A plant that runs its own handling and fitting machines needs a ball screw linear module: a ready-to-mount axis that carries a table back and forth along a machine bed. The plant services its machines itself. Its fitters want to regrease the axis with the table in place, renew worn parts with ordinary tools, and reuse their clamps, table plates, motors and switches. The axis lies flat in a dusty hall at 10 to 40 °C, with light chips falling from above. The motor hangs past the end of the bed.

The maker builds linear guides and axes from aluminium profile, about 1,500 of this size a year, each cut to its ordered stroke. Its grinding shop has no form wheels and grinds small profiles from the ends of the part.

| Target or limit | Value |
|---|---|
| Stroke, overtravel included | 900 mm |
| Speed | 0.23 m/s |
| Payload | 100 kg |
| Force down on the table | 12 kN |
| Working thrust | 2.5 kN |
| Drive torque, even against a stop | up to 10.92 Nm, no damage |
| Payload coasting into the end at full speed | no damage |
| Travel error | at most 0.1 mm in any 300 mm |
| Length without motor | at most 1,550 mm |
| Mass without motor | at most 27 kg |
| Regreasing | from one side |

| Neighbour | Interface |
|---|---|
| Bed clamps | For a body 145 mm wide; lips reach in 4.3 mm and bear 6 mm over the bed |
| Table plate | 65 mm over the bed; two rows 88 mm apart; in each row M6 screws 74.5 and 110.5 mm, and 6 mm pins 92.5 mm, either side of the middle |
| Servo motor | 70 mm flange, 60 mm spigot, four M5 on a 75 mm circle, 14 mm shaft 30 mm long |
| Switches | Magnetic, for a 4 mm C-slot, 2.9 mm wide |

## Design

**What the table asks of the screw and guides**

The table pattern needs support at four places, 88 mm across and 185 mm along. With 12 kN spread evenly, each takes 3 kN. With balls touching at 45°, two rows carry it: 3,000 / (2 × 0.707) = 2.1 kN a row.

A 10 mm lead at 90% efficiency turns 10.92 Nm into 2π × 0.9 × 10.92 / 0.01 = 6.2 kN. The screw, nut seat and thrust bearing must take that; the static ratings of nut and bearing have yet to be compared with it. The working 2.5 kN needs 4.4 Nm.

**Four choices that set the section**

| Choice | Taken | Alternative | Why it loses |
|---|---|---|---|
| Screw | 20 × 10 | 20 × 5 | 2,760 rpm at 0.23 m/s; it whirls at about 2,480 |
| | | 20 × 20 | 8.8 Nm for 2.5 kN, 81% of the drive's limit |
| | | 16 × 10 | Core about 13.2 mm; buckles near 6.5 kN, against 6.2 |
| Table support | Two carriages, 49 mm of track each | One body, 234 mm | About 1 kg more to move; full-length tracks need a grinding reach of 117 mm from each end |
| Runner blocks | Built into the carriage | Bought, 28 to 30 mm high | They end 50 to 52 mm over the bed and the cover starts at 54: 2 to 4 mm for a bridge to the nut |
| Slot closure | Strips that travel with the table | Bellows closing 6 : 1 | 180 mm more at each end: about 1,750 mm long |

**Screw: 1,380 rpm on a long free span**

The screw's core is 17.2 mm. With the table at the drive end, 1,144 mm runs free to the idle bearings. Fixed and pinned, it whirls at 15.4 / (2π × 1.144²) × 0.0172 / 4 × 5,130 = 41 rev/s. We run at 56% of that. In compression, with 975 mm between nut and fixed bearing, it buckles at about 18.8 kN, three times the greatest thrust.

A preloaded two-row thrust bearing, 15 × 45 × 25, holds the drive end. Two 6202 bearings at the idle end may slide 1 mm either way. A screw 40 K warmer than the frame grows 1,242 × 11.5e-6 × 40 = 0.57 mm.

The drive is direct, through a 17 Nm jaw coupling. The mount takes the 60 mm motor spigot, and two holes on top reach the clamp screws.

**Length, and what happens at its ends**

Stroke 900, carriage pitch 185, yoke 77 and 29 mm for the stop at each end make a 1,220 mm frame. End blocks and mount bring it to 1,386.

A rubber buffer meets the yoke first. The coasting payload and carriages bring 2.7 J, and the screw and coupling about 1.5 J; I estimate 5.5 J for the buffer's 10 mm. After that the yoke meets a steel sleeve. At 6.2 kN the contact sees about 30 MPa, and the bearing seal stays untouched. The wipers are then still 8 mm inside the rail ends.

With no table plate on, the fillers alone tie the carriages. At an estimated 3 kN each, two M4 screws hold 2 × 3,000 × 0.15 = 0.9 kN by friction, and an overrun at the idle end brings 6.2. A tube round the screw therefore carries this thrust from yoke to yoke, at 6,200 / (π × (20.1² - 18.4²)) = 30 MPa on its end. It is 0.2 mm short of the gap, so that the table plate's pins set the pitch; the fillers' screws have 0.5 mm of room to follow.

**Guides inside a 145 mm frame**

Two size 20 rails lie under the pads. One bears on its seat's outer flank; the other seat is 20.6 mm wide and lets its rail find its line. Hardened inserts carry the balls, since aluminium would dent under them. Their tracks are 49 mm long, within reach from both ends.

**Closing two slots**

Each 18 × 1 mm strip leaves one carriage, turns round a 50 mm roller in the end block, returns through a channel under the rail, turns round a second roller and ends on the other carriage. The roller diameter puts the upper run 3 mm below the top and the return run in the channel. I allow 50 N of pull in each run.

The cover between the slots is held at its ends only. It is 0.1 mm shorter than the frame, so four M4 screws draw it taut. Acetal glides on the carriages run 0.3 mm below it.

**Pieces**

| Piece | Material | Process and what it asks |
|---|---|---|
| Frame, cover | 6063-T6 | Extruded: every stroke uses the same dies; length-dependent work is milling and drilling |
| End blocks | 6061-T6 | Milled; bearing seat and thread turned in one chucking |
| Carriages | 6061-T6 | Extruded, then broached for the insert seats |
| Thrust tube | 6061-T6 | Turned from tube; length held to 0.05 mm |
| Raceway inserts | 100Cr6 | Milled soft, hardened, ground |
| Return caps, turn guides, rollers, glides | Acetal | Moulded: draft, even walls |
| Return tubes | Acetal | Cut from tube |
| Axles, stop sleeves, threaded rings, end cap | 11SMnPb30 | Turned, blackened |
| Wipers; wiper plates | NBR; stainless 304 | Die-cut; stamped |
| Buffers | NBR | Compression moulded |
| Plugs | TPU | Moulded; soft barbs strip from the mould |
| Strip clamps; fillers | 6063-T6 | Sawn from extrusion; from flat bar |
| Motor mount | A356 | Gravity die cast; faces and bores machined |

Bought: rails with hole caps, balls, screw with nut, bearings, slotted nut, coupling, strip belting, nipples, magnets and fasteners.

**Wiring and grease**

The axis has no cables of its own. Magnets in the driven carriage work the switches through the side wall. The end blocks shut the slot's ends, so switches drop in through its 3.2 mm mouth.

At mid-travel the nipples stand behind plugged ports, 100 mm either side of the frame's middle. Drillings join both sides of each carriage; in the driven one they pass round the nut.

**Assembly and repair**

1. Bolt the reference rail. Press the thrust tube into the trailing carriage, run this on and let it set the free rail as that is bolted.
2. Lock the nut into the driven carriage, run it on and tie the carriages with the fillers, while a gauge plate pinned to the pads holds them 185 mm apart.
3. Hang the drive block on its dowels, and fit bearing, slotted nut and ring. The dowel holes have 0.3 mm of play, so the screw centres the block before its screws are tightened, with the table run up close.
4. Lay in the cover, hang the idler block, thread the strips, fit the idle bearings and tighten.
5. Clamp the strips; add coupling and mount.

With the table plate off, a worn strip comes out after two clamp screws are undone. The new one has tapered ends and is pushed round the rollers, whose rooms have round floors to lead it.

**Check against the brief**

| Target | Verdict |
|---|---|
| Stroke 900 mm | Met, buffer to buffer; switches must trip inside it |
| 0.23 m/s | Met, 56% of whirling speed |
| 100 kg payload | Met when centred on the table: 981 / 4 = 245 N a runner block, of an estimated 15,000; offset loads to be tested |
| 12 kN down | To be tested; guide rating estimated at 60 kN |
| 2.5 kN thrust | Met with 4.4 Nm; screw life to be tested |
| 10.92 Nm against a stop | To be tested, with and without the table plate; the thrust tube sees 30 MPa |
| Coasting payload | To be tested; the motor's rotor is not in the 4.2 J |
| 0.1 mm in 300 mm | To be tested at 20 °C, where a grade 7 screw allows 0.052. Missed at 40 °C, where heat adds 300 × 11.5e-6 × 20 = 0.069, unless the control corrects for it; the buyer has to be asked |
| Length | Met, 1,386.5 mm over the cover screws' heads at the idle end |
| Mass | Met, 23.99 kg |
| Grease from one side | Missed with stiff grease, which needs both sides; to be tested with fluid grease. Question to the buyer before release: will the plant keep a fluid grease for this axis? If not, the grease must be metered to every branch, which the model doesn't do: the dose for each branch and a place for its valve have to be worked out |
| Clamps | Met: 145 mm wide, grooves 4.5 deep from 6 mm over the bed |
| Table plate | Met: 65 mm high, threads and pin holes on the pattern |
| Motor | Met: 60 mm recess, M5 on 75 mm, 14 mm coupling bore, and 39.5 mm from the motor's face to the screw's end for the 30 mm shaft |
| Switches | Slot fits; field at the switch to be tested |
| Worn parts, ordinary tools | Strips need only a hex key. Missed for the guides, whose inserts are glued and balls graded: complete carriages must be offered as spares. Bearings and screw need pin spanners, circlip pliers and a slotted-nut socket: does the plant have them? |

Weak spots, all still open:

- Without the table plate, a full-torque overrun at the idle end can shift the fillers' joints by about 0.2 mm before the tube takes the thrust. The filler screws must then be eased before a table plate goes on its pins. To prevent it, the tube needs a shim fitted to its gap.
- The cover is no armrest. With the table away, 100 N at mid-span bends it 100 × 1,220³ / (192 × 70,000 × 3,540) = 3.8 mm. It needs a warning label, which isn't in the model yet.
- Fine dust and thin chips can pass the 1.5 mm gaps beside pads and fillers; chips can also ride into the end blocks on the strips, or fall through the mount's key holes. Brushes, scrapers and plugs must be added.
- The motor flange stands 5 mm above the table face, so a plate may overhang the pads by less than 125 mm at that end. The buyer must tell us how far the plant's plates do.

design.py (build123d, millimetres) builds the pieces and their assembly, and ends with product, the parts list, where each made piece names the folder of its shop programs. Its other words: bodies: what moves as one, the first standing still; joins: how the copies of a body hold; joints: a tree, each at 0 in the pose drawn; flexible: thin and springy; stops: copies that meet at the end of a range; couples: gears, screws, belts and cables; order: each copy with the way it comes from, and how far; show: about six seconds of the product at work; in_place: wound, tied or threaded where it sits; carries: the load of its use; yearly: how many are made in a year; spec: the ratings, loads, sizes and flows of such a product; tools: tool points with their payload; unit: two parts of one bought reducer or screw. Part 1 of 2:

FILE: design.py
"""Ball screw linear module, size 145: two carriages, 900 stroke, motor mount without a motor.

Unless it says otherwise, a piece has X across, Y up and Z along the travel, and heights count from the screw's axis.
"""
import math

from build123d import *


# Axis
STROKE = 900
SPEED = 230  # mm a second
LEAD = 10  # 1,380 rpm at full speed; fixed at one end and pinned at the other, the screw whirls at 2,500
DRIVE_TORQUE = 10.92  # Nm at most: 6.2 kN of thrust
TABLE_X = -109  # middle of the two carriages
CARRIAGE_PITCH = 185
AXIS_H = 35  # screw over the base
RAIL_X = 44  # rails, slots, strips and pads

# Frame
FRAME_L, FRAME_W, FRAME_H, FRAME_R = 1220, 145, 64, 1
BASE, TOP = -AXIS_H, FRAME_H - AXIS_H
SLOT_W = 15
SWITCH_MOUTH = (23.6, 26.8)  # the end blocks shut the slot's ends, so the switches go in through its mouth
SWITCH_SLOT_D, SWITCH_SLOT_X = 4.2, 69.8  # 4 mm C-slot for drop-in reed or Hall switches, 2.9 wide
CLAMP_GROOVE, CLAMP_GROOVE_DEPTH = (-29, -22.5), 4.5  # for size 145 base clamps, screw rows 161 apart
ROOM_X, SHELF, LEDGE, ROOM_R = 69, -11.5, 18.5, 3
TROUGH_R = 22.5
CHANNEL_W, CHANNEL = 22, (-28, -22)  # the strip's way back
VOID_X, VOID_Y, VOID_WALL = (12, 28.5), (-30, -16), 4.5
RELIEF_W, RELIEF_DEPTH = 56, 0.5  # the base bears under the rails only
SEAT, SEAT_PLAY = -13, (0.15, 0.6)  # reference rail, which bears on its seat's outer flank; free rail
ROLLER_GAP_W, ROLLER_GAP_L, ROLLER_GAP_R = 14.5, 14, 5.2
PORT_PLUG_D = 13
PORT_D = 11
CORNER_X, CORNER_Y, CORNER_THREAD = 63.5, (23.5, -27.5), 19
DOWEL_Y, DOWEL_D, DOWEL_L, DOWEL_DEPTH = -16, 6, 40, 10
DOWEL_SEAT_D, DOWEL_HOLE_D = 5.98, 6.3  # the m6 pin is tight in the frame, and leaves the end block room to centre on the ball screw

# Cover and sealing strips
COVER_W = 2 * RAIL_X - SLOT_W
COVER_L = FRAME_L - 0.1  # its screws draw it taut against both end blocks
COVER_ARCH, COVER_EDGE, COVER_EDGE_X, COVER_WALL = 22, 19, 25, 1.8
COVER_SCREW_X, COVER_SCREW_Y, COVER_BORE_D, COVER_THREAD = 30, 24, 7.5, 14
DRIVE_SCREW_SEAT, IDLER_SCREW_SEAT = 4.5, 3.5  # the cover screws' heads lie sunk under the mount, and stand proud at the idle end
GLIDE_X, GLIDE_Z, GLIDE_D, GLIDE_T, GLIDE_HOLE_D, GLIDE_PRESS = 30.5, -7, 9, 1.2, 5, 0.2
STRIP_W, STRIP_T, STRIP_PLAY, STRIP_TAKE_UP = 18, 1, 0.5, 1
STRIP_TAPER = 8
ROLLER_D, ROLLER_W, ROLLER_WALL, ROLLER_RIBS = 50, 13, 2.5, 6
ROLLER_Z, ROLLER_HUB_L = 12, 20  # axle's depth in the end block
STRIP_Y = ROLLER_D / 2
STRIP_GROOVE = (STRIP_Y - STRIP_PLAY, STRIP_Y + STRIP_T + STRIP_PLAY)
AXLE_D, AXLE_PLAY, AXLE_L, AXLE_FLAT = 8, 0.1, 35, 2.5

# End blocks
BLOCK_T, BLOCK_LIFT, BLOCK_R = 42, 0.5, 0.5
DRIVE_T, IDLER_T, FIELD_W, FIELD_H = 43, 46, 72, 58  # over the raised middle field
NOTCH_X, NOTCH_Y, NOTCH_DEPTH, NOTCH_R = 56.5, (17.5, -20.5), 8, 6.5
POCKET_W, POCKET_R, POCKET_FILLET = 20.6, 27.5, 4  # the roller's room
AXLE_SLOT_L, AXLE_SLOT_R = 41, 3.2
AXLE_SCREW_X, AXLE_SCREW_SEAT = 58, 8.5
PLUG_RECESS_D, PLUG_T, PLUG_HOLE_D = 11, 1, 5.8
PLUG_L, PLUG_PRESS, PLUG_BARBS, PLUG_BITE = 3.5, 0.08, (1.4, 2.4), 0.25
SLEEVE_SEAT_D, SLEEVE_SPIGOT_L, SLEEVE_PRESS = 35, 5, 0.05
SLEEVE_D, SLEEVE_BORE, SLEEVE_FLANGE_D, SLEEVE_FLANGE_T = 29, 23, 42, 3
BUFFER_D, BUFFER_BEAD, BUFFER_BEAD_L, OVERRUN = 39, 0.8, 3, 10  # metal meets metal after the overrun
RING_D, FINE_PITCH, THREAD_RELIEF = 47, 1, 2  # M47 x 1
RING_T, RING_BORE, SPANNER_PCD, SPANNER_D = 7.5, 32, 39, 3.5
END_CAP_T, END_CAP_SUNK, END_CAP_WALL = 7.5, 0.5, 2.5
FIXED_D, FIXED_W, FIXED_Z = 45, 25, 7.5  # bearing 15 x 45 x 25
FLOAT_D, FLOAT_W, FLOAT_Z = 35, 11, 15  # bearings 6202
FLOAT_PLAY, FLOAT_LIP_D = 1, 30  # the outer rings slide: 0.6 for heat and 0.25 for the lengths' tolerances
CENTRING_D, CENTRING_DEPTH = 48, 2.5  # 48 H7

# Ball rail guides, size 20
RAIL_L, RAIL_W, RAIL_TOP = 1190, 20, 5
RAIL_FLANK = [(RAIL_W / 2, SEAT), (RAIL_W / 2, -11), (6, -7.5), (6, -5.5), (9, -2.5), (9, 2.5), (6.5, RAIL_TOP)]
RAIL_PITCH, RAIL_SCREWS, RAIL_BORE_D, RAIL_BORE_DEPTH = 60, 20, 9.5, 10
BALL_D, BALLS, BALL_X, BALL_Y, TURN_R = 4, 31, 9.25, 4.25, 5  # from the rail's middle
TRACK_R = 0.52 * BALL_D
TRACK_SHIFT = (TRACK_R - BALL_D / 2) * math.sin(math.radians(45))  # a track's centre lies past the ball's, so that they touch at 45 degrees
RUN_IN, RUN_IN_L, TRACK_MOUTH_R, TRACK_MOUTH_L = 0.03, 5, 2.4, 1  # a ball takes up its load over the run-in
RETURN_D, RETURN_BORE_D = 4.4, 6
INSERT_H, INSERT_BACK, INSERT_VEE = 15, 13.1, 1.6
INSERT_GAP, SEAT_FILLET, SEAT_ARCH_R, RAIL_GAP, LIP_R = 0.4, 1.2, 2.4, 0.3, 0.15
CAP_W, CAP_TOP, CAP_T, CAP_SCREW_X, CAP_SCREW_Y = 46, 17, 8.5, 18.5, 12
CAP_GAP, CAP_CORING, CAP_THREAD = 0.25, 5, 7
GUIDE_L, GUIDE_PEG_D, GUIDE_PEG_L = 16, 2, 3
DUCT_W, DUCT_DEPTH, JETS = 1.8, 1.2, (1, 1.3)  # the lower row's longer duct ends in the wider jet
PEG_X, PEG_Y, PEG_L, PEG_PLAY, PEG_HOLE_D, PEG_HOLE_L, COLLAR_D = 10, 14.5, 2.5, 0.05, 3, 3, 6
WIPER_T, WIPER_BITE, WIPER_HOLE_D, WIPER_PLATE_T = 1.5, 0.25, 6.4, 1

# Carriages
CARRIAGE_L, PAD_W, PAD_TOP = 49, 12, 30
PAD_THREAD_PITCH, PAD_THREAD, PAD_PIN_D, PAD_PIN_DEPTH = 36, 11, 6, 10  # two M6 and one 6 H7 a pad
CARRIAGE_W, CARRIAGE_Y, YOKE_R, YOKE_W, YOKE_BORE = 136, (-10.5, 17.5), 21, 41, 23
TUBE_D, TUBE_WALL, TUBE_L = RETURN_BORE_D - 0.1, 0.75, CARRIAGE_L - 0.2
LUG_L, LUG_SCREW = 14, 7.5
YOKE_L = CARRIAGE_L + 2 * LUG_L
THRUST_D, THRUST_BORE, THRUST_SEAT_D, THRUST_SEAT, THRUST_PLAY = 41, 32, 36, 6, 0.2  # tube from yoke to yoke; the play leaves the pitch to the table plate's pins
CLAMP_TOP, CLAMP_HEEL, CLAMP_BITE, JOINT_GAP = 29.5, 1.5, 0.2, 0.5
BUTTON_BORE_D, BUTTON_BORE_DEPTH = 8.5, 2.2
GREASE_Y, GREASE_Z, GREASE_D = 11.5, 7.5, 4.2
GREASE_BRANCH_D, GREASE_THREAD, GREASE_TO_NUT = 3.3, 6, 57
CROSS_D, CROSS_STEP, CROSS_L, CROSS_SLOPE = 3.7, 45, 69, 3  # the trailing carriage's stepped grease drillings
PORT_PITCH = CARRIAGE_PITCH + 2 * GREASE_Z
NIPPLE_D, NIPPLE_L, NIPPLE_HEAD_D, NIPPLE_HEAD_T, NIPPLE_SEAT = 5, 5, 7, 2, 8.5  # funnel nipple M5
MAGNET_L, MAGNET_W, MAGNET_T, MAGNET_X, MAGNET_Z = 10, 4, 3, 63.5, -5  # 11 from the switch slot: 6.7 mT along it
MAGNET_POCKET_L, MAGNET_POCKET_W, NIPPLE_RECESS_D = 14, 4.2, 7.3

# Ball screw 20 x 10
SCREW_D, JOURNAL_D, SHAFT_D = 20, 15, 14
SCREW_TURNS, SCREW_PITCH_R, SCREW_BALL_D, SCREW_TRACK_D = 124, 10.15, 3, 3.1
NUT_TURNS, TURN_BALLS, RETURN_BALLS, NUT_RETURN_R = 4, 22, 15, 13.7
NUT_D, NUT_L, NUT_SHOULDER, NUT_SEAT_R = 33, 60, 8, 0.8
NUT_WIPER_D, NUT_WIPER_T, NUT_GREASE_D, NUT_DUCT_DEPTH, NUT_DUCT_ARC = 26, 4, 2, 1.5, 120
NUT_Z = YOKE_L / 2 - NUT_SHOULDER - NUT_L
KEY_W, KEY_L, KEY_SUNK, KEY_Z, KEYWAY_TO = 4, 16, 2.5, -5, 18.3  # DIN 6885
NUT_RING_D, NUT_RING_T, NUT_RING_BORE, NUT_RING_PCD, NUT_RING_HOLE = 36, 8, 23, 29, 3  # M36 x 1
NUT_RING_THREAD = 11.5
LOCK_NUT_D, LOCK_NUT_T, LOCK_SCREW_PCD = 28, 8, 21.5  # M15 x 1
LOCK_NUT_CORE = SHAFT_D + 0.1  # within 6H (13.92 to 14.15), and passes over the drive shaft
RUN_OUT_D, SCREW_SOCKET = 13.6, 6  # the thread's run-out; a key in the idle end holds the screw against the slotted nut
CIRCLIP_GROOVE_D, CIRCLIP_T = 14.3, 1  # DIN 471

# Motor mount and coupling
NECK_W, NECK_L, NECK_R, NECK_DRAFT, NECK_FILLET = 59, 50, 5, 1.5, 1.4
FLANGE_W, FLANGE_T, FLANGE_R = 70, 27, 2.5
RIB_T, RIB_SPAN, RIB_R = (6, 9), (63, 66), 1.5  # at the foot, at the flange
MOUNT_L = NECK_L + FLANGE_T
MOUNT_BORE, SPIGOT_L, SPIGOT_PLAY = 44, 2, 0.04
MOUNT_SCREW_PITCH, MOUNT_SCREW_SEAT, MOUNT_BORE_D, MOUNT_THREAD = 40, 19, 10.5, 14
MOTOR_SPIGOT_D, MOTOR_SPIGOT_DEPTH, MOTOR_PCD, MOTOR_THREAD = 60, 3.5, 75, 12  # 70 mm servo flange: spigot 60, four through holes for M5, shaft 14 x 30
KEY_HOLE_D, KEY_HOLE_Z = 12.5, (26.5, 64.5)  # a ball-end key reaches each hub screw in turn
HUB_D, HUB_L, JAW_L, SPIDER_T, SPIDER_BORE = 40, 17, 14, 12, 16  # jaw coupling size 19
HUB_SCREW_X, HUB_SCREW_SEAT, HUB_SCREW_Z, HUB_CLOCK = 13, 5, 6, 30
COUPLING_Z, COUPLING_L = KEY_HOLE_Z[0] - HUB_SCREW_Z, 2 * (HUB_L + JAW_L) - SPIDER_T

# Shop standards
PITCH = {3: 0.5, 4: 0.7, 5: 0.8, 6: 1}
CLEARANCE = {3: 3.4, 4: 4.5, 5: 5.5, 6: 6.6}
CAP_HEAD = {3: (5.5, 2.5), 4: (7, 3), 5: (8.5, 4), 6: (10, 5)}  # ISO 4762: head, key
BUTTON_HEAD = {3: (5.7, 1.65, 2), 4: (7.6, 2.2, 2.5)}  # ISO 7380: head, height, key
EDGE, PIN_LEAD_IN, RING_CHAMFER, DRAFT, DRILL_POINT, MOULD_PLAY = 0.4, 0.7, 0.7, 1, 140, 0.2

UP = (Align.CENTER, Align.CENTER, Align.MIN)
DOWN = (Align.CENTER, Align.CENTER, Align.MAX)
SIDES = (-1, 1)

CORNER_HOLES = [(s * CORNER_X, y) for s in SIDES for y in CORNER_Y]
DOWEL_HOLES = [(s * CORNER_X, DOWEL_Y) for s in SIDES]
COVER_HOLES = [(s * COVER_SCREW_X, COVER_SCREW_Y) for s in SIDES]
AXLE_HOLES = [(s * AXLE_SCREW_X, 0) for s in SIDES]
MOUNT_HOLES = [(s * MOUNT_SCREW_PITCH / 2, t * MOUNT_SCREW_PITCH / 2) for s in SIDES for t in SIDES]
CAP_HOLES = [(s * CAP_SCREW_X, CAP_SCREW_Y) for s in SIDES]
CAP_PEGS = [(s * PEG_X, PEG_Y) for s in SIDES]
RETURN_BORES = [(s * (BALL_X + 2 * TURN_R), t * BALL_Y) for s in SIDES for t in SIDES]
RAILS = [(s * RAIL_X, 0) for s in SIDES]
SEAT_X = (SEAT_PLAY[0] / 2 - RAIL_X, RAIL_X)
RAIL_HOLES = [(k - (RAIL_SCREWS - 1) / 2) * RAIL_PITCH for k in range(RAIL_SCREWS)]
GLIDES = [(s * GLIDE_X, -GLIDE_Z) for s in SIDES]
MAGNETS = [(s * MAGNET_X, -MAGNET_Z) for s in SIDES]
BUFFER_L = (FRAME_L - STROKE - CARRIAGE_PITCH - YOKE_L) / 2 - SLEEVE_FLANGE_T
SLEEVE_L = SLEEVE_FLANGE_T + BUFFER_L - OVERRUN


# Features that many pieces share; each works at the current locations


def band(xs, ys, radius=0, mode=Mode.ADD):
    """A rectangle between two x and two y."""
    with Locations((sum(xs) / 2, sum(ys) / 2)):
        if radius:
            RectangleRounded(abs(xs[1] - xs[0]), abs(ys[1] - ys[0]), radius, mode=mode)
        else:
            Rectangle(abs(xs[1] - xs[0]), abs(ys[1] - ys[0]), mode=mode)


def about(width, middle=0):
    return middle - width / 2, middle + width / 2


def sink(d, depth):
    Cylinder(d / 2, depth, align=DOWN, mode=Mode.SUBTRACT)


def drill(d, depth, point=DRILL_POINT):
    sink(d, depth)
    with Locations((0, 0, -depth)):
        Cone(0, d / 2, d / 2 / math.tan(math.radians(point / 2)), align=DOWN, mode=Mode.SUBTRACT)


def lead_in(d, size=EDGE):
    Cone(d / 2, d / 2 + size, size, align=DOWN, mode=Mode.SUBTRACT)


def tap(d, depth):
    sink(d, depth)
    drill(d - PITCH[d], depth + 3 * PITCH[d])


def from_above(y):
    """A plane at height y that looks up; its own y runs against Z."""
    return Plane((0, y, 0), x_dir=(1, 0, 0), z_dir=(0, 1, 0))


def from_side(x, y, z):
    return Plane((x, y, z), x_dir=(0, 0, 1), z_dir=(math.copysign(1, x), 0, 0))


def turned(points):
    """The half section (radius, z) of a round piece."""
    with BuildSketch(Plane.XZ) as section:
        with BuildLine():
            Polyline(points, close=True)
        make_face()
    return section.sketch


# Frame and cover


def frame_section():
    """The extrusion, before the rail seats are milled."""
    with BuildSketch() as section:
        band(about(FRAME_W), (BASE, TOP), FRAME_R)
        band(about(2 * ROOM_X), (SHELF, LEDGE), ROOM_R, Mode.SUBTRACT)
        band(about(2 * RAIL_X + SLOT_W), (0, TOP), mode=Mode.SUBTRACT)
        Circle(TROUGH_R, mode=Mode.SUBTRACT)
        for s in SIDES:
            band(about(2 * CLAMP_GROOVE_DEPTH, s * FRAME_W / 2), CLAMP_GROOVE, mode=Mode.SUBTRACT)
            band((s * SWITCH_SLOT_X, s * FRAME_W), SWITCH_MOUTH, mode=Mode.SUBTRACT)
            with Locations((s * SWITCH_SLOT_X, sum(SWITCH_MOUTH) / 2)):
                Circle(SWITCH_SLOT_D / 2, mode=Mode.SUBTRACT)
        fillet([v for v in section.vertices() if round(v.Y, 2) in CLAMP_GROOVE or abs(v.X) < RAIL_X + SLOT_W], 0.5)
        fillet([v for v in section.vertices() if round(v.Y, 2) in SWITCH_MOUTH], EDGE)
        with Locations(RAILS):
            band(about(STRIP_W + 2 * STRIP_PLAY), STRIP_GROOVE, EDGE, Mode.SUBTRACT)
            band(about(CHANNEL_W), CHANNEL, 2, Mode.SUBTRACT)
        band(about(RELIEF_W), (BASE, BASE + RELIEF_DEPTH), mode=Mode.SUBTRACT)
        with BuildSketch(mode=Mode.SUBTRACT) as voids:
            band(VOID_X, VOID_Y)
            Circle(TROUGH_R + VOID_WALL, mode=Mode.SUBTRACT)
            fillet(voids.vertices(), 2)
            mirror(about=Plane.YZ)
    return section.sketch


def make_frame():
    section = frame_section()
    with BuildPart() as frame:
        extrude(section, FRAME_L / 2, both=True)
        for x, play in zip(SEAT_X, SEAT_PLAY):
            with Locations(from_above(SHELF) * Pos(x, 0)):
                Box(RAIL_W + play, FRAME_L, SHELF - SEAT, align=DOWN, mode=Mode.SUBTRACT)
        with Locations(from_above(SEAT)), Locations(RAILS), GridLocations(0, RAIL_PITCH, 1, RAIL_SCREWS):
            sink(5, SEAT - CHANNEL[1])
        with BuildSketch(from_above(SEAT)):  # room for the rollers
            with GridLocations(2 * RAIL_X, FRAME_L, 2, 2):
                RectangleRounded(ROLLER_GAP_W, 2 * ROLLER_GAP_L, ROLLER_GAP_R)
        extrude(amount=CHANNEL[1] - SEAT, mode=Mode.SUBTRACT)
        with Locations([from_side(s * FRAME_W / 2, GREASE_Y, z) for s in SIDES for z in about(PORT_PITCH)]):
            sink(PORT_D, FRAME_W / 2 - ROOM_X + ROOM_R)
        with Locations(Plane.XY.offset(FRAME_L / 2), Rot(0, 180, 0) * Pos(0, 0, FRAME_L / 2)):
            with Locations(CORNER_HOLES):
                tap(6, CORNER_THREAD)
            with Locations(DOWEL_HOLES):
                drill(DOWEL_SEAT_D, DOWEL_DEPTH + 1)
                lead_in(DOWEL_SEAT_D)
    return frame.part


def cover_section():
    with BuildSketch() as section:
        band(about(COVER_W), (COVER_EDGE, TOP), 0.5)
        with Locations((0, COVER_EDGE)):
            Trapezoid(2 * COVER_EDGE_X, COVER_ARCH - COVER_EDGE, 45, align=(Align.CENTER, Align.MIN), mode=Mode.SUBTRACT)
        for s in SIDES:
            band((s * COVER_WALL / 2, s * COVER_EDGE_X), (COVER_ARCH + COVER_WALL, TOP - COVER_WALL), 1, Mode.SUBTRACT)
        with Locations(RAILS):
            band(about(STRIP_W + 2 * STRIP_PLAY), STRIP_GROOVE, EDGE, Mode.SUBTRACT)
    return section.sketch


def make_cover():
    section = cover_section()
    with BuildPart() as cover:
        extrude(section, COVER_L / 2, both=True)
        with Locations(Plane.XY.offset(COVER_L / 2), Rot(0, 180, 0) * Pos(0, 0, COVER_L / 2)), Locations(COVER_HOLES):
            tap(4, COVER_THREAD)
    return cover.part


# End blocks: Z runs outward from the frame's end


def roller_room():
    """Its floor follows the roller, and leads the strip's end round it when the strip is pushed in."""
    with BuildPart() as room:
        with BuildSketch(Plane.YZ):
            SlotCenterToCenter(2 * ROLLER_Z, 2 * POCKET_R, 90)
        extrude(amount=POCKET_W / 2, both=True)
        fillet(room.edges() - room.edges().filter_by(Axis.X), POCKET_FILLET)
    return room.part


def end_block(thickness, cover_screw_seat):
    """What the two end blocks share."""
    room = roller_room()
    with BuildPart() as block:
        with BuildSketch():
            band(about(FRAME_W), (BASE + BLOCK_LIFT, TOP), BLOCK_R)
        extrude(amount=BLOCK_T)
        with BuildSketch():
            Rectangle(FIELD_W, FIELD_H)
        extrude(amount=thickness)
        with BuildSketch(Plane.XY.offset(BLOCK_T)):
            for s in SIDES:
                for y in NOTCH_Y:
                    band((s * NOTCH_X, s * FRAME_W), (y, math.copysign(FRAME_H, y)), NOTCH_R)
        extrude(amount=-NOTCH_DEPTH, mode=Mode.SUBTRACT)
        with Locations(RAILS):
            add(room, mode=Mode.SUBTRACT)
        with BuildSketch(), Locations(RAILS):
            RectangleRounded(AXLE_SLOT_L, AXLE_D, AXLE_SLOT_R)
        extrude(amount=ROLLER_Z + AXLE_FLAT, mode=Mode.SUBTRACT)
        with Locations(Plane.XY.offset(BLOCK_T)):
            with Locations(CORNER_HOLES):
                Hole(CLEARANCE[6] / 2)
            with Locations(DOWEL_HOLES):
                Hole(DOWEL_HOLE_D / 2)
                lead_in(DOWEL_HOLE_D, PIN_LEAD_IN)
            with Locations(AXLE_HOLES):
                CounterBoreHole(CLEARANCE[3] / 2, PLUG_HOLE_D / 2, AXLE_SCREW_SEAT)
                sink(PLUG_RECESS_D, PLUG_T)
        with Locations(Plane.XY.offset(thickness)):
            Hole(FLOAT_LIP_D / 2)
            with Locations(COVER_HOLES):
                CounterBoreHole(CLEARANCE[4] / 2, COVER_BORE_D / 2, cover_screw_seat)
        with Locations(Rot(0, 180, 0)):
            sink(SLEEVE_SEAT_D, FIXED_Z)
            lead_in(SLEEVE_SEAT_D)
            with Locations(DOWEL_HOLES):
                lead_in(DOWEL_HOLE_D)
    return block.part


def make_drive_block():
    blank = end_block(DRIVE_T, DRIVE_SCREW_SEAT)
    with BuildPart() as block:
        add(blank)
        with Locations(Plane.XY.offset(DRIVE_T)):
            sink(FIXED_D, DRIVE_T - FIXED_Z)
            sink(RING_D, DRIVE_T - FIXED_Z - FIXED_W + THREAD_RELIEF)
            sink(CENTRING_D, CENTRING_DEPTH)
            lead_in(CENTRING_D)
            with Locations(MOUNT_HOLES):
                tap(6, MOUNT_THREAD)
        with Locations((0, 0, FIXED_Z + FIXED_W - THREAD_RELIEF)):
            lead_in(FIXED_D)
    return block.part


def make_idler_block():
    blank = end_block(IDLER_T, IDLER_SCREW_SEAT)
    with BuildPart() as block:
        add(blank)
        with Locations(Plane.XY.offset(IDLER_T)):
            sink(FLOAT_D, IDLER_T - FLOAT_Z + FLOAT_PLAY)
            sink(RING_D, END_CAP_T + END_CAP_SUNK)
            lead_in(RING_D)
        with Locations((0, 0, IDLER_T - END_CAP_T - END_CAP_SUNK)):
            lead_in(FLOAT_D)
    return block.part


def screwed_ring(d, bore, thickness, pcd, hole):
    """A ring with a fine outside thread and four holes for a pin spanner."""
    with BuildPart() as ring:
        Cylinder(d / 2, thickness, align=UP)
        chamfer(ring.edges().filter_by(GeomType.CIRCLE), RING_CHAMFER)
        Hole(bore / 2)
        with PolarLocations(pcd / 2, 4, 45):
            Hole(hole / 2)
    return ring.part


def make_bearing_ring():
    return screwed_ring(RING_D, RING_BORE, RING_T, SPANNER_PCD, SPANNER_D)


def make_nut_ring():
    return screwed_ring(NUT_RING_D, NUT_RING_BORE, NUT_RING_T, NUT_RING_PCD, NUT_RING_HOLE)


def make_end_cap():
    with BuildPart() as cap:
        Cylinder(RING_D / 2, END_CAP_T, align=UP)
        chamfer(cap.edges().filter_by(GeomType.CIRCLE), RING_CHAMFER)
        Cylinder(RING_BORE / 2, END_CAP_T - END_CAP_WALL, align=UP, mode=Mode.SUBTRACT)
        with Locations((0, 0, END_CAP_T)), PolarLocations(SPANNER_PCD / 2, 4, 45):
            drill(SPANNER_D, SPANNER_D)
    return cap.part


def make_stop_sleeve():
    """Its flange lies on the end block and carries the buffer; its nose stops the yoke while the wipers are still on the rails."""
    with BuildPart() as sleeve:
        Cylinder(SLEEVE_FLANGE_D / 2, SLEEVE_FLANGE_T, align=UP)
        Cylinder(SLEEVE_D / 2, SLEEVE_L, align=UP)
        Cylinder((SLEEVE_SEAT_D + SLEEVE_PRESS) / 2, SLEEVE_SPIGOT_L, align=DOWN)
        chamfer(sleeve.edges().group_by(Axis.Z)[0] + sleeve.edges().group_by(Axis.Z)[-1], EDGE)
        Hole(SLEEVE_BORE / 2)
        with BuildSketch(Plane.XY.offset(SLEEVE_FLANGE_T)):  # groove for the buffer's bead
            Circle(SLEEVE_D / 2)
            Circle(SLEEVE_D / 2 - BUFFER_BEAD, mode=Mode.SUBTRACT)
        extrude(amount=BUFFER_BEAD_L, mode=Mode.SUBTRACT)
    return sleeve.part


def make_buffer():
    """A rubber ring on the stop sleeve; the bead at its foot snaps into the sleeve's groove."""
    bore, lean, catch = SLEEVE_D / 2, BUFFER_L * math.tan(math.radians(DRAFT)), BUFFER_BEAD_L - MOULD_PLAY
    section = turned([(bore, 0), (BUFFER_D / 2, 0), (BUFFER_D / 2 - lean, BUFFER_L), (bore + lean, BUFFER_L), (bore, catch),
                      (bore - BUFFER_BEAD, catch), (bore - BUFFER_BEAD, catch - 1)])
    with BuildPart() as buffer:
        revolve(section, Axis.Z)
        fillet(buffer.edges().group_by(Axis.Z)[-1].sort_by(SortBy.RADIUS)[-1], 1)
    return buffer.part


# Sealing strips


def make_roller():
    """Crowned by its draft; Z is its axis."""
    slope = math.tan(math.radians(DRAFT))
    rim, hub, web = ROLLER_D / 2, AXLE_D / 2 + ROLLER_WALL, ROLLER_WALL / 2
    lean, taper = ROLLER_W / 2 * slope, ROLLER_HUB_L / 2 * slope
    section = turned([(AXLE_D / 2, 0), (rim, 0), (rim - lean, ROLLER_W / 2), (rim - ROLLER_WALL + lean, ROLLER_W / 2), (rim - ROLLER_WALL, web),
                      (hub, web), (hub - taper, ROLLER_HUB_L / 2), (AXLE_D / 2, ROLLER_HUB_L / 2)])
    with BuildPart() as roller:
        revolve(section, Axis.Z)
        fillet(roller.edges().filter_by(GeomType.CIRCLE).filter_by_position(Axis.Z, web - 0.1, web + 0.1), 0.8)
        with BuildSketch(), PolarLocations(0, ROLLER_RIBS, 30):
            band((hub - 1, rim - ROLLER_WALL + 1), about(0.6 * ROLLER_WALL))
        extrude(amount=ROLLER_W / 2 - 1, taper=DRAFT)
        mirror(about=Plane.XY)
    return roller.part


def make_roller_axle():
    """Z is its axis; the two flats look toward +Y and seat on the floor of the end block's slot."""
    with BuildPart() as axle:
        Cylinder((AXLE_D - AXLE_PLAY) / 2, AXLE_L)
        chamfer(axle.edges().filter_by(GeomType.CIRCLE), EDGE)
        with BuildSketch(from_above(AXLE_FLAT)):
            for s in SIDES:
                band(about(AXLE_D), (s * ROLLER_HUB_L / 2, s * AXLE_L))
        extrude(amount=AXLE_D, mode=Mode.SUBTRACT)
        with Locations(from_above(AXLE_FLAT) * Pos(0, RAIL_X - AXLE_SCREW_X)):
            sink(3, AXLE_D)
    return axle.part


def make_sealing_strip():
    """As it lies round its rollers, X along the travel and Z up; its tapered ends find the grooves, and slots for the clamp screws let it be drawn snug."""
    table = CARRIAGE_PITCH + CARRIAGE_L
    tip = table / 2 + JOINT_GAP + CLAMP_HEEL + STRIP_TAKE_UP
    with BuildPart() as strip:
        with BuildSketch(Plane.XZ):
            SlotCenterToCenter(FRAME_L + 2 * ROLLER_Z, ROLLER_D + 2 * STRIP_T)
            SlotCenterToCenter(FRAME_L + 2 * ROLLER_Z, ROLLER_D, mode=Mode.SUBTRACT)
        extrude(amount=STRIP_W / 2, both=True)
        with BuildSketch(Plane((TABLE_X, 0, STRIP_Y))):
            Rectangle(2 * tip, STRIP_W)
            Polygon((tip, PAD_W / 2), (tip + STRIP_TAPER, STRIP_W / 2), (tip, STRIP_W / 2), align=None)
            mirror(about=Plane.XZ)
            with Locations((table / 2 + LUG_SCREW, 0)):
                SlotCenterToCenter(2 * STRIP_TAKE_UP, CLEARANCE[4])
            mirror(about=Plane.YZ)
        extrude(amount=STRIP_T, mode=Mode.SUBTRACT)
    return strip.part


def clamp_section():
    """X runs away from the pad, Y up from the lug: a heel stands on the lug and two ribs bite the strip."""
    with BuildSketch() as section:
        band((JOINT_GAP, LUG_L), (STRIP_T, CLAMP_TOP - STRIP_Y))
        band((JOINT_GAP, JOINT_GAP + CLAMP_HEEL), (0, STRIP_T))
        fillet(section.vertices().group_by(Axis.Y)[-1], EDGE)
        with Locations([(x, STRIP_T + 0.6 - CLAMP_BITE) for x in (LUG_SCREW - 4, LUG_SCREW + 5)]):
            Circle(0.6)
    return section.sketch


def make_strip_clamp():
    section = clamp_section()
    with BuildPart() as clamp:
        extrude(section, PAD_W / 2, both=True)
        with Locations(from_above(CLAMP_TOP - STRIP_Y) * Pos(LUG_SCREW, 0)):
            CounterBoreHole(CLEARANCE[4] / 2, BUTTON_BORE_D / 2, BUTTON_BORE_DEPTH)
    return clamp.part


FILLER_L, FILLER_T = CARRIAGE_PITCH - CARRIAGE_L - 2 * JOINT_GAP, CLAMP_TOP - STRIP_Y
FILLER_SCREW_PITCH = CARRIAGE_PITCH - CARRIAGE_L - 2 * LUG_SCREW


def make_filler():
    """Shuts the slot between two pads and ties the carriages; X along the travel, Z up."""
    with BuildPart() as filler:
        Box(FILLER_L, PAD_W, FILLER_T, align=UP)
        fillet(filler.edges().filter_by(Axis.X), EDGE)
        with Locations((0, 0, FILLER_T)), GridLocations(FILLER_SCREW_PITCH, 0, 2, 1):
            CounterBoreHole(CLEARANCE[4] / 2, BUTTON_BORE_D / 2, BUTTON_BORE_DEPTH)
    return filler.part


# Ball rail guides


def rail_section(gap=0, tracks=False):
    """The rail, or an opening that clears it by gap; a negative gap grips it."""
    with BuildSketch() as section:
        Polygon(*RAIL_FLANK, *[(-x, y) for x, y in reversed(RAIL_FLANK)], align=None)
        if gap:
            offset(amount=gap, kind=Kind.INTERSECTION)
        if tracks:
            with GridLocations(2 * (BALL_X + TRACK_SHIFT), 2 * (BALL_Y + TRACK_SHIFT), 2, 2):
                Circle(TRACK_R - gap, mode=Mode.SUBTRACT)
    return section.sketch


def make_guide_rail():
    section = rail_section(tracks=True)
    with BuildPart() as rail:
        extrude(section, RAIL_L / 2, both=True)
        chamfer(rail.edges().group_by(Axis.Z)[0] + rail.edges().group_by(Axis.Z)[-1], PIN_LEAD_IN)  # leads wipers and balls on
        chamfer(rail.edges().filter_by(Axis.Z).group_by(Axis.Y)[0], EDGE)
        with Locations(from_above(RAIL_TOP)), GridLocations(0, RAIL_PITCH, 1, RAIL_SCREWS):
            CounterBoreHole(3, RAIL_BORE_D / 2, RAIL_BORE_DEPTH, RAIL_TOP - SEAT)
    return rail.part


def make_rail_cap():
    """Sold 0.3 larger than its hole; drawn as pressed in."""
    with BuildPart() as cap:
        Cylinder(RAIL_BORE_D / 2, 2.4, align=DOWN)
        chamfer(cap.edges().sort_by(Axis.Z)[0], EDGE)
        with Locations((0, 0, -1.2)):
            sink(RAIL_BORE_D - 2.5, 3)
    return cap.part


INSERT_TRACKS = [(BALL_X - TRACK_SHIFT, s * (BALL_Y - TRACK_SHIFT)) for s in SIDES]
TRACK_END = [(TRACK_R, CARRIAGE_L / 2 - RUN_IN_L), (TRACK_R + RUN_IN, CARRIAGE_L / 2 - TRACK_MOUTH_L), (TRACK_MOUTH_R, CARRIAGE_L / 2)]  # radius, z


def make_raceway_insert():
    """X counts from the rail's middle. Each ball row presses one flank of its V-back square onto the carriage, so the preload leaves it no play."""
    end = [*TRACK_END, (0, CARRIAGE_L / 2)]
    section = turned([*[(r, -z) for r, z in reversed(end)], *end])
    with BuildPart() as track:
        revolve(section, Axis.Z)
    with BuildPart() as insert:
        with BuildSketch() as bar:
            band((BALL_X, INSERT_BACK), about(INSERT_H))
            chamfer(bar.vertices().group_by(Axis.X)[-1], INSERT_VEE)
        extrude(amount=CARRIAGE_L / 2, both=True)
        with Locations(INSERT_TRACKS):
            add(track.part, rotation=(0, 0, 180), mode=Mode.SUBTRACT)
    return insert.part


def make_ball_chain():
    """One circuit of loose balls, graded to preload the guide; X along the travel and Z up."""
    with BuildSketch() as loop:
        SlotCenterToCenter(CARRIAGE_L, 2 * TURN_R)
    way = loop.wire()
    with BuildPart() as chain:
        with BuildSketch():
            SlotCenterToCenter(CARRIAGE_L, 2 * TURN_R + EDGE)
            SlotCenterToCenter(CARRIAGE_L, 2 * TURN_R - EDGE, mode=Mode.SUBTRACT)
        extrude(amount=EDGE / 2, both=True)
        with Locations([Plane(way @ (k / BALLS), x_dir=(way % (k / BALLS)).cross(Vector(0, 0, 1))) for k in range(BALLS)]):
            Sphere(BALL_D / 2)
    return chain.part


def make_return_tube():
    """Lines a return bore, so that the balls touch no aluminium."""
    with BuildPart() as tube:
        Cylinder(TUBE_D / 2, TUBE_L)
        Hole(TUBE_D / 2 - TUBE_WALL)
    return tube.part


def cap_outline(gap, tracks=False):
    """The face of a return cap, wiper or wiper plate, astride the rail."""
    opening = rail_section(gap, tracks)
    with BuildSketch() as outline:
        band(about(CAP_W), (CARRIAGE_Y[0], CAP_TOP), 2)
        add(opening, mode=Mode.SUBTRACT)
    return outline.sketch


def cap_channels():
    """The hollows in a return cap's inner face: four ball turns, two seats for the turn guides, and a grease duct to each seat."""
    half, pivot = RETURN_D / 2, BALL_X + TURN_R
    with BuildPart() as channels:
        for s in SIDES:
            with BuildSketch(), Locations((s * pivot, 0)):
                band((0, TURN_R - half), about(GUIDE_L + 0.1))
                with GridLocations(0, 2 * BALL_Y, 1, 2):
                    Polygon((0, -half - 0.2), (TURN_R, -half), (TURN_R, half), (0, half + 0.2), align=None)
                    with Locations((TURN_R, 0)):
                        Circle(half)
            revolve(axis=Axis((s * pivot, 0, 0), (0, -1, 0)), revolution_arc=180)
        with BuildSketch():
            band(about(2 * pivot + DUCT_W), about(DUCT_W, GREASE_Y))
            for s in SIDES:
                band(about(DUCT_W, s * pivot), (GUIDE_L / 2 - 1, GREASE_Y))
        extrude(amount=DUCT_DEPTH, taper=2 * DRAFT)
    return channels.part


def make_return_cap():
    """Its tongues reach into the rail's tracks and lift four ball rows round into the return bores."""
    outline, channels = cap_outline(CAP_GAP, tracks=True), cap_channels()
    with BuildPart() as cap:
        extrude(outline, CAP_T, taper=DRAFT / 2)
        add(channels, mode=Mode.SUBTRACT)
        with BuildSketch(Plane.XY.offset(CAP_T)):  # cored to an even wall
            band(about(2 * CAP_SCREW_X - COLLAR_D - 1), (RAIL_TOP + 3, CAP_TOP - 2), 1)
            for s in SIDES:
                band((s * (RAIL_W / 2 + 0.6), s * (BALL_X + TURN_R - GUIDE_PEG_D)), about(2), 0.6)
                band((s * (BALL_X + TURN_R + GUIDE_PEG_D), s * (CAP_W / 2 - 1.5)), about(2), 0.6)
                band((s * (RAIL_W / 2 + 2), s * (CAP_W / 2 - 1.5)), about(1.6, -2 * BALL_Y), 0.6)
                band((s * (CAP_SCREW_X - 2), s * (CAP_W / 2 - 1.5)), about(1.4, RAIL_TOP + 3.1), 0.6)
        extrude(amount=-CAP_CORING, taper=DRAFT, mode=Mode.SUBTRACT)
        with BuildSketch(), Locations(CAP_PEGS):  # line the turns up with the tracks
            Circle((PEG_HOLE_D - PEG_PLAY) / 2)
        extrude(amount=-PEG_L, taper=DRAFT)
        chamfer(cap.edges().group_by(Axis.Z)[0], EDGE)
        with BuildSketch(Plane.XY.offset(CAP_T)), Locations(CAP_HOLES):  # collars take the screws' force past the wiper
            Circle(COLLAR_D / 2)
        extrude(amount=WIPER_T, taper=DRAFT)
        with Locations(CAP_HOLES):
            Cone(CLEARANCE[3] / 2, CLEARANCE[3] / 2 + 0.15, CAP_T + WIPER_T, align=UP, mode=Mode.SUBTRACT)
        with GridLocations(2 * (BALL_X + TURN_R), 0, 2, 1):
            Hole(GUIDE_PEG_D / 2)
    return cap.part


def guide_duct():
    """Runs down a turn guide's back, from its upper end (-X) to the lower ball row."""
    with BuildPart() as duct:
        with BuildSketch():
            band((-GUIDE_L / 2 - 1, BALL_Y + DUCT_W / 2), about(DUCT_W))
        extrude(amount=DUCT_DEPTH, taper=2 * DRAFT)
    return duct.part


def make_turn_guide():
    """The inner wall of two ball turns, with a grease jet into each; its peg is pressed into the return cap."""
    crown, duct = TURN_R - RETURN_D / 2, guide_duct()
    with BuildPart() as guide:
        Cylinder(crown, GUIDE_L, rotation=(0, 90, 0))
        split(bisect_by=Plane.XY)
        Cylinder((GUIDE_PEG_D + PLUG_PRESS) / 2, crown + GUIDE_PEG_L, align=UP)
        chamfer(guide.edges().group_by(Axis.Z)[-1], EDGE)
        add(duct, mode=Mode.SUBTRACT)
        for s, jet in zip(SIDES, JETS):
            with Locations((s * BALL_Y, 0, crown)):
                sink(jet, crown)
    return guide.part


def cap_plate(outline, thickness, hole):
    with BuildPart() as plate:
        extrude(outline, thickness)
        with Locations(CAP_HOLES):
            Hole(hole / 2)
    return plate.part


def make_wiper():
    """As cut: the rail presses its lip back all round."""
    return cap_plate(cap_outline(-WIPER_BITE, tracks=True), WIPER_T, WIPER_HOLE_D)


def make_wiper_plate():
    return cap_plate(cap_outline(0.8), WIPER_PLATE_T, CLEARANCE[3])


# Carriages: Z points toward the nearer end block


def rail_way():
    """A runner block's opening: the rail's way, a V-seat for each insert, and four lips that clear the running balls but keep them in off the rail."""
    rail, lip = rail_section(RAIL_GAP), BALL_X - RETURN_D / 2 + LIP_R
    back, foot, vee = INSERT_BACK + INSERT_GAP, -INSERT_H / 2 - INSERT_GAP, INSERT_BACK + INSERT_H / 2 - INSERT_VEE  # the flanks meet at x = vee
    with BuildSketch() as seat:
        Polygon((lip, 0), (BALL_X - INSERT_GAP, -BALL_Y), (BALL_X - INSERT_GAP, foot), (vee + foot, foot), (back, back - vee), (back, vee - back), (lip, vee - lip), align=None)
        fillet(seat.vertices().group_by(Axis.Y)[-1], SEAT_ARCH_R)
        fillet(seat.vertices().group_by(Axis.X)[-1], SEAT_FILLET)
        fillet(seat.vertices().group_by(Axis.Y)[0], SEAT_FILLET / 2)
        with Locations((BALL_X, -BALL_Y)):
            Circle(RETURN_D / 2)
    with BuildSketch() as way:
        add(seat.sketch)
        mirror(about=Plane.YZ)
        add(rail)
        fillet([v for v in way.vertices() if math.dist((abs(v.X), abs(v.Y)), (lip, BALL_Y)) < 0.8], LIP_R)
    return way.sketch


def carriage_section(pad_stock=0, way_stock=0):
    """The extrusion: a yoke round the screw between two runner blocks, each with a pad."""
    way = offset(rail_way(), -way_stock) if way_stock else rail_way()
    with BuildSketch() as section:
        band(about(CARRIAGE_W), CARRIAGE_Y, 2)
        Circle(YOKE_R)
        fillet([v for v in section.vertices() if abs(v.X) < YOKE_R], 1)
        Circle(YOKE_BORE / 2, mode=Mode.SUBTRACT)
        with Locations(RAILS):
            band(about(PAD_W), (0, PAD_TOP + pad_stock))
            add(way, mode=Mode.SUBTRACT)
    return section.sketch


def carriage_body():
    """What the two carriages share."""
    section = carriage_section()
    with BuildPart() as body:
        extrude(section, CARRIAGE_L / 2, both=True)
        with BuildSketch():  # the yoke, and lugs under the clamps and fillers, reach past the return caps
            add(section)
            Rectangle(YOKE_W, FRAME_H, mode=Mode.INTERSECT)
            with Locations(RAILS):
                band(about(PAD_W), (CARRIAGE_Y[1], STRIP_Y))
        extrude(amount=YOKE_L / 2, both=True)
        with BuildSketch(), Locations(RAILS), Locations(RETURN_BORES):
            Circle(RETURN_BORE_D / 2)
        extrude(amount=CARRIAGE_L / 2, both=True, mode=Mode.SUBTRACT)
        with Locations(Plane.XY.offset(CARRIAGE_L / 2), Rot(0, 180, 0) * Pos(0, 0, CARRIAGE_L / 2)), Locations(RAILS):
            with Locations(CAP_HOLES):
                tap(3, CAP_THREAD)
            with Locations(CAP_PEGS):
                drill(PEG_HOLE_D, PEG_HOLE_L)
            with Locations((0, GREASE_Y)):
                sink(GREASE_BRANCH_D, CARRIAGE_L / 2)
        with Locations(from_above(PAD_TOP)), Locations(RAILS):
            drill(PAD_PIN_D, PAD_PIN_DEPTH)
            lead_in(PAD_PIN_D, PIN_LEAD_IN)
            with GridLocations(0, PAD_THREAD_PITCH, 1, 2):
                tap(6, PAD_THREAD)
            with Locations((0, -GREASE_Z)):
                sink(3, GREASE_THREAD)
                sink(3 - PITCH[3], PAD_TOP - GREASE_Y)
        with Locations(from_above(STRIP_Y)), GridLocations(2 * RAIL_X, CARRIAGE_L + 2 * LUG_SCREW, 2, 2):
            sink(4, STRIP_Y - CARRIAGE_Y[1])
        with Locations([from_side(x, GREASE_Y, GREASE_Z) for x in about(CARRIAGE_W)]):
            sink(NIPPLE_RECESS_D, NIPPLE_HEAD_T)
            tap(NIPPLE_D, NIPPLE_SEAT)
        with Locations(from_above(CARRIAGE_Y[1])), Locations(GLIDES):
            drill(GLIDE_HOLE_D, PLUG_L + 0.5)
    return body.part

def make_drive_carriage():
    blank = carriage_body()
    with BuildPart() as carriage:
        add(blank)
        with Locations([from_side(x, GREASE_Y, GREASE_Z) for x in about(CARRIAGE_W)]):
            drill(GREASE_D, GREASE_TO_NUT, point=118)
        with Locations(Rot(0, 180, 0) * Pos(0, 0, YOKE_L / 2)):
            sink(NUT_D, YOKE_L - NUT_SHOULDER)
            shoulder = carriage.faces().filter_by(Plane.XY).filter_by_position(Axis.Z, *about(0.1, NUT_Z + NUT_L))[0]
            fillet(shoulder.outer_wire().edges(), NUT_SEAT_R)
            sink(NUT_RING_D, NUT_RING_THREAD)
            lead_in(NUT_RING_D)
            with Locations((0, 0, -NUT_RING_THREAD)):
                lead_in(NUT_D)
        with BuildSketch():
            band((0, KEYWAY_TO), about(KEY_W))
        extrude(amount=YOKE_L / 2, both=True, mode=Mode.SUBTRACT)
        with BuildSketch(from_above(CARRIAGE_Y[1])), Locations(MAGNETS):
            SlotOverall(MAGNET_POCKET_L, MAGNET_POCKET_W, 90)
        extrude(amount=-MAGNET_T, mode=Mode.SUBTRACT)
    return carriage.part


def cross_drilling(side):
    """A plane on the flank for a drill that rises inward, and passes through the middle of the nipple's thread."""
    slope = math.radians(CROSS_SLOPE)
    y = GREASE_Y - (NIPPLE_HEAD_T + NIPPLE_SEAT) / 2 * math.tan(slope)
    return Plane((side * CARRIAGE_W / 2, y, GREASE_Z), x_dir=(0, 0, 1), z_dir=(side * math.cos(slope), -math.sin(slope), 0))


def make_trailing_carriage():
    """Its two grease drillings meet over the screw's bore, so that either nipple feeds both runner blocks."""
    blank = carriage_body()
    with BuildPart() as carriage:
        add(blank)
        with Locations([cross_drilling(s) for s in SIDES]):
            drill(CROSS_D, CROSS_STEP, point=118)
            drill(GREASE_BRANCH_D, CROSS_L, point=118)
        with Locations(Rot(0, 180, 0) * Pos(0, 0, YOKE_L / 2)):  # seat of the thrust tube
            sink(THRUST_SEAT_D, THRUST_SEAT)
            lead_in(THRUST_SEAT_D)
    return carriage.part


def make_thrust_tube():
    """Carries an overrun's thrust from yoke to yoke; its spigot is pressed into the trailing one, and its shoulder stands on z = 0."""
    with BuildPart() as tube:
        Cylinder(THRUST_D / 2, CARRIAGE_PITCH - YOKE_L - THRUST_PLAY, align=UP)
        Cylinder((THRUST_SEAT_D + SLEEVE_PRESS) / 2, SLEEVE_SPIGOT_L, align=DOWN)
        chamfer(tube.edges().group_by(Axis.Z)[0] + tube.edges().group_by(Axis.Z)[-1], EDGE)
        Hole(THRUST_BORE / 2)
    return tube.part


def make_grease_nipple():
    shank = NIPPLE_D / 2
    section = turned([(0.6, -1.5), (NIPPLE_HEAD_D / 2 - 0.6, 0), (NIPPLE_HEAD_D / 2, 0), (NIPPLE_HEAD_D / 2, -NIPPLE_HEAD_T), (shank, -NIPPLE_HEAD_T),
                      (shank, -NIPPLE_HEAD_T - NIPPLE_L), (0.6, -NIPPLE_HEAD_T - NIPPLE_L)])
    with BuildPart() as nipple:
        revolve(section, Axis.Z)
        chamfer(nipple.edges().group_by(Axis.Z)[0].sort_by(SortBy.RADIUS)[-1], EDGE)
        Box(NIPPLE_HEAD_D, 1, 0.8, align=DOWN, mode=Mode.SUBTRACT)  # driver slot
    return nipple.part


def make_switch_magnet():
    """Its poles lie along X, the travel, as a slot switch needs them."""
    with BuildPart() as magnet:
        Box(MAGNET_L, MAGNET_W, MAGNET_T, align=UP)
        chamfer(magnet.edges(), 0.2)
    return magnet.part


def make_cover_glide():
    """Runs just clear of the cover, and bears it off the yoke when something leans on it; the head stands on z = 0."""
    head, shank = GLIDE_D / 2, (GLIDE_HOLE_D + GLIDE_PRESS) / 2
    section = turned([(0, GLIDE_T), (head - 2, GLIDE_T), (head, GLIDE_T / 2), (head, 0), (shank, 0), (shank, 0.6 - PLUG_L), (shank - 0.3, -PLUG_L),
                      (shank - 1.1, -PLUG_L), (shank - 1.2, 0), (0, 0)])
    with BuildPart() as glide:
        revolve(section, Axis.Z)
    return glide.part


# Ball screw and its bearings

FIXED_SHOULDER, FLOAT_SHOULDER = -FRAME_L / 2 - FIXED_Z, FRAME_L / 2 + FLOAT_Z
SHAFT_SHOULDER = -FRAME_L / 2 - DRIVE_T
NUT_X = TABLE_X - CARRIAGE_PITCH / 2 - NUT_Z - NUT_L / 2
THREAD_Z = FIXED_SHOULDER + (NUT_X + (NUT_TURNS + 1) * LEAD / 2 - FIXED_SHOULDER) % LEAD  # in step with the nut's track


def ball_track():
    """One right-handed turn of the room that the balls run in, from +X at z = 0."""
    with BuildPart() as track:
        with BuildLine() as path:
            Helix(LEAD, LEAD, SCREW_PITCH_R)
        with BuildSketch(Plane.XZ), Locations((SCREW_PITCH_R, 0)):
            Circle(SCREW_TRACK_D / 2)
        sweep(path=path.line, is_frenet=True)
    return track.part


def make_ball_screw():
    """About the frame's middle, the drive shaft toward -Z: the two finished ends, and the rolled thread between them."""
    tip, clip = SHAFT_SHOULDER - COUPLING_Z - HUB_L, FLOAT_SHOULDER + 2 * FLOAT_W
    steps = [(SHAFT_D, tip, SHAFT_SHOULDER - THREAD_RELIEF), (RUN_OUT_D, SHAFT_SHOULDER - THREAD_RELIEF, SHAFT_SHOULDER),
             (JOURNAL_D, SHAFT_SHOULDER, FIXED_SHOULDER), (SCREW_D - 1, FIXED_SHOULDER, FLOAT_SHOULDER),
             (JOURNAL_D, FLOAT_SHOULDER, clip), (CIRCLIP_GROOVE_D, clip, clip + CIRCLIP_T + 0.1), (JOURNAL_D, clip + CIRCLIP_T + 0.1, clip + 4)]
    section = turned([(0, tip), *[(d / 2, z) for d, *ends in steps for z in ends], (0, steps[-1][2])])
    track, places = ball_track(), [Pos(0, 0, THREAD_Z + k * LEAD) for k in range(SCREW_TURNS)]
    with BuildPart() as turn:
        Cylinder(SCREW_D / 2, LEAD, align=UP)
        with Locations([(0, 0, z) for z in about(LEAD)]):
            add(track, mode=Mode.SUBTRACT)
    with BuildPart() as ends:
        revolve(section, Axis.Z)
        rims = ends.edges().filter_by(GeomType.CIRCLE).sort_by(Axis.Z)
        chamfer([rims[0], rims[-1]], PIN_LEAD_IN)
        with Locations(Pos(0, 0, tip) * Rot(0, 180, 0)):
            drill(2.5, 5)  # centre hole
        with BuildSketch(ends.faces().sort_by(Axis.Z)[-1]):
            RegularPolygon(SCREW_SOCKET / 2, 6, major_radius=False)
        extrude(amount=-SCREW_SOCKET, mode=Mode.SUBTRACT)
        with Locations(places[0]):
            Cylinder(SCREW_D, SCREW_TURNS * LEAD, align=UP, mode=Mode.SUBTRACT)
        with Locations(places[0], places[-1]):
            add(turn.part)
    joints = ends.faces().filter_by(Plane.XY).filter_by_position(Axis.Z, THREAD_Z + 1, THREAD_Z + SCREW_TURNS * LEAD - 1)
    flanks = turn.faces() - turn.faces().filter_by(Plane.XY)
    return Solid(Shell([*(ends.faces() - joints), *[place * face for place in places[1:-1] for face in flanks]]))


def nut_return_path():
    """Takes the balls from the last loaded turn back to the first, opposite the key."""
    rise, (first, last) = NUT_RETURN_R - SCREW_PITCH_R, about(NUT_TURNS * LEAD, NUT_L / 2)
    with BuildLine(Plane.XZ) as path:
        RadiusArc((-SCREW_PITCH_R, first), (-NUT_RETURN_R, first + rise), rise)
        Line((-NUT_RETURN_R, first + rise), (-NUT_RETURN_R, last - rise))
        RadiusArc((-NUT_RETURN_R, last - rise), (-SCREW_PITCH_R, last), rise)
    return path.wire()


def make_nut_balls():
    back, first = nut_return_path(), (NUT_L - NUT_TURNS * LEAD) / 2
    loaded = [Rot(0, 0, 360 * k / TURN_BALLS) * Pos(-SCREW_PITCH_R, 0, first + LEAD * k / TURN_BALLS) for k in range(NUT_TURNS * TURN_BALLS + 1)]
    with BuildPart() as balls:
        with Locations(loaded + [Pos(back @ (k / RETURN_BALLS)) * Rot(90, 0, 180) for k in range(1, RETURN_BALLS)]):
            Sphere(SCREW_BALL_D / 2)
    return balls.part


def make_ball_nut():
    """Cylindrical single nut with ball track, return channel, keyway and grease duct."""
    track, back = ball_track(), nut_return_path()
    feed, land = GREASE_Z - NUT_Z, (back @ 0).Z + (NUT_TURNS // 2 + 1 / 4) * LEAD
    with BuildPart() as nut:
        Cylinder(NUT_D / 2 - 0.01, NUT_L, align=UP)
        chamfer(nut.edges().filter_by(GeomType.CIRCLE), NUT_SEAT_R)
        Hole(SCREW_D / 2 + 0.3)
        for k in range(-2, NUT_TURNS + 2):
            add(Pos(0, 0, (back @ 0).Z + k * LEAD) * Rot(0, 0, 180) * track, mode=Mode.SUBTRACT)
        with Locations(back @ 0, back @ 1):
            Sphere(SCREW_TRACK_D / 2 + 0.3, mode=Mode.SUBTRACT)
        with BuildSketch(Plane(back @ 0, z_dir=back % 0)):
            Circle(SCREW_TRACK_D / 2 + 0.1)
        sweep(path=back, mode=Mode.SUBTRACT)
        with Locations(Plane.XY.offset(NUT_L), Rot(0, 180, 0)):
            sink(NUT_WIPER_D, NUT_WIPER_T)
        with BuildSketch(Plane.XZ.rotated((0, 0, 90 - NUT_DUCT_ARC / 2))):  # joins the carriage's two cross drillings
            band(about(2 * NUT_DUCT_DEPTH, NUT_D / 2), about(GREASE_D, feed))
        revolve(axis=Axis.Z, revolution_arc=NUT_DUCT_ARC, mode=Mode.SUBTRACT)
        with BuildSketch(from_above(NUT_D / 2)), Locations((0, -(feed + land) / 2)):
            SlotCenterToCenter(feed - land, NUT_GREASE_D + 1, 90)
        extrude(amount=-NUT_DUCT_DEPTH - 0.3, mode=Mode.SUBTRACT)
        with Locations(from_above(NUT_D / 2) * Pos(0, -land)):
            sink(NUT_GREASE_D, NUT_D / 2)  # opens on the land, midway between two turns of the track
        with BuildSketch(from_side(NUT_D / 2, 0, KEY_Z - NUT_Z)):
            SlotOverall(KEY_L, KEY_W)
        extrude(amount=-KEY_SUNK, mode=Mode.SUBTRACT)
    return nut.part


def make_nut_wiper():
    return plain_ring(SCREW_D + 0.1, NUT_WIPER_D, NUT_WIPER_T - 0.2)


def make_nut_key():
    with BuildPart() as key:
        with BuildSketch():
            SlotOverall(KEY_L, KEY_W)
        extrude(amount=KEY_W)
    return key.part


def plain_ring(bore, outside, width):
    with BuildPart() as ring:
        Cylinder(outside / 2, width, align=UP)
        Hole(bore / 2)
        chamfer(ring.edges().filter_by(GeomType.CIRCLE), 0.3)
    return ring.part


FIXED_PCD, FIXED_BALL_D, FIXED_BALLS, FIXED_ROWS = 30, 6, 13, about(11, FIXED_W / 2)


def make_fixed_bearing_inner():
    blank = plain_ring(JOURNAL_D, FIXED_PCD - 4, FIXED_W)
    with BuildPart() as ring:
        add(blank)
        with Locations([(0, 0, z) for z in FIXED_ROWS]), PolarLocations(FIXED_PCD / 2, FIXED_BALLS, 180):
            Sphere(FIXED_BALL_D / 2)
    return ring.part


def make_fixed_bearing_outer():
    """Outer ring with its two tracks and a seal at each face."""
    blank = plain_ring(FIXED_PCD - 3.8, FIXED_D, FIXED_W)
    with BuildPart() as ring:
        add(blank)
        with Locations((0, 0, FIXED_W - 2)):
            sink(FIXED_PCD + 3, FIXED_W - 4)
        with Locations([(0, 0, z) for z in FIXED_ROWS]):
            Torus(FIXED_PCD / 2, FIXED_BALL_D / 2 + 0.04, mode=Mode.SUBTRACT)
    return ring.part


def make_floating_bearing_inner():
    return plain_ring(JOURNAL_D, 21.4, FLOAT_W)


def make_floating_bearing_outer():
    return plain_ring(21.8, FLOAT_D, FLOAT_W)


def make_slotted_nut():
    with BuildPart() as nut:
        Cylinder(LOCK_NUT_D / 2, LOCK_NUT_T, align=UP)
        chamfer(nut.edges().sort_by(Axis.Z)[0], 1.5)
        Hole(JOURNAL_D / 2)
        with PolarLocations(LOCK_NUT_D / 2, 4, 45):
            Box(4, 4, LOCK_NUT_T, align=UP, mode=Mode.SUBTRACT)
        with Locations((0, 0, LOCK_NUT_T)), PolarLocations(LOCK_SCREW_PCD / 2, 2):
            sink(3, 5)
    return nut.part


def make_circlip():
    with BuildPart() as clip:
        with BuildSketch():
            with Locations((-0.5, 0)):
                Circle(CIRCLIP_GROOVE_D / 2 + 1.7)
            with Locations([(CIRCLIP_GROOVE_D / 2 + 1.5, y) for y in about(5)]):
                Circle(1.8)
                Circle(0.85, mode=Mode.SUBTRACT)
            Circle(CIRCLIP_GROOVE_D / 2, mode=Mode.SUBTRACT)
            band((0, CIRCLIP_GROOVE_D), about(1.6), mode=Mode.SUBTRACT)
        extrude(amount=CIRCLIP_T)
    return clip.part


# Motor mount and coupling


def mount_body():
    """Neck, side ribs and flange, solid; Z runs outward from the drive block."""
    with BuildPart() as body:
        for z, span, thickness in zip((0, NECK_L), RIB_SPAN, RIB_T):
            lean = (NECK_L - z) * math.tan(math.radians(NECK_DRAFT))
            with BuildSketch(Plane.XY.offset(z)) as neck:
                RectangleRounded(NECK_W - 2 * lean, NECK_W - 2 * lean, NECK_R - lean)
                Rectangle(span, thickness)
                fillet(neck.vertices().filter_by_position(Axis.Y, -thickness, thickness), RIB_R)
        loft(ruled=True)
        with BuildSketch(Plane.XY.offset(NECK_L)):
            RectangleRounded(FLANGE_W, FLANGE_W, FLANGE_R)
        extrude(amount=FLANGE_T)
        fillet(body.faces().filter_by(Plane.XY).sort_by(Axis.Z)[1].inner_wires()[0].edges(), NECK_FILLET)
    return body.part
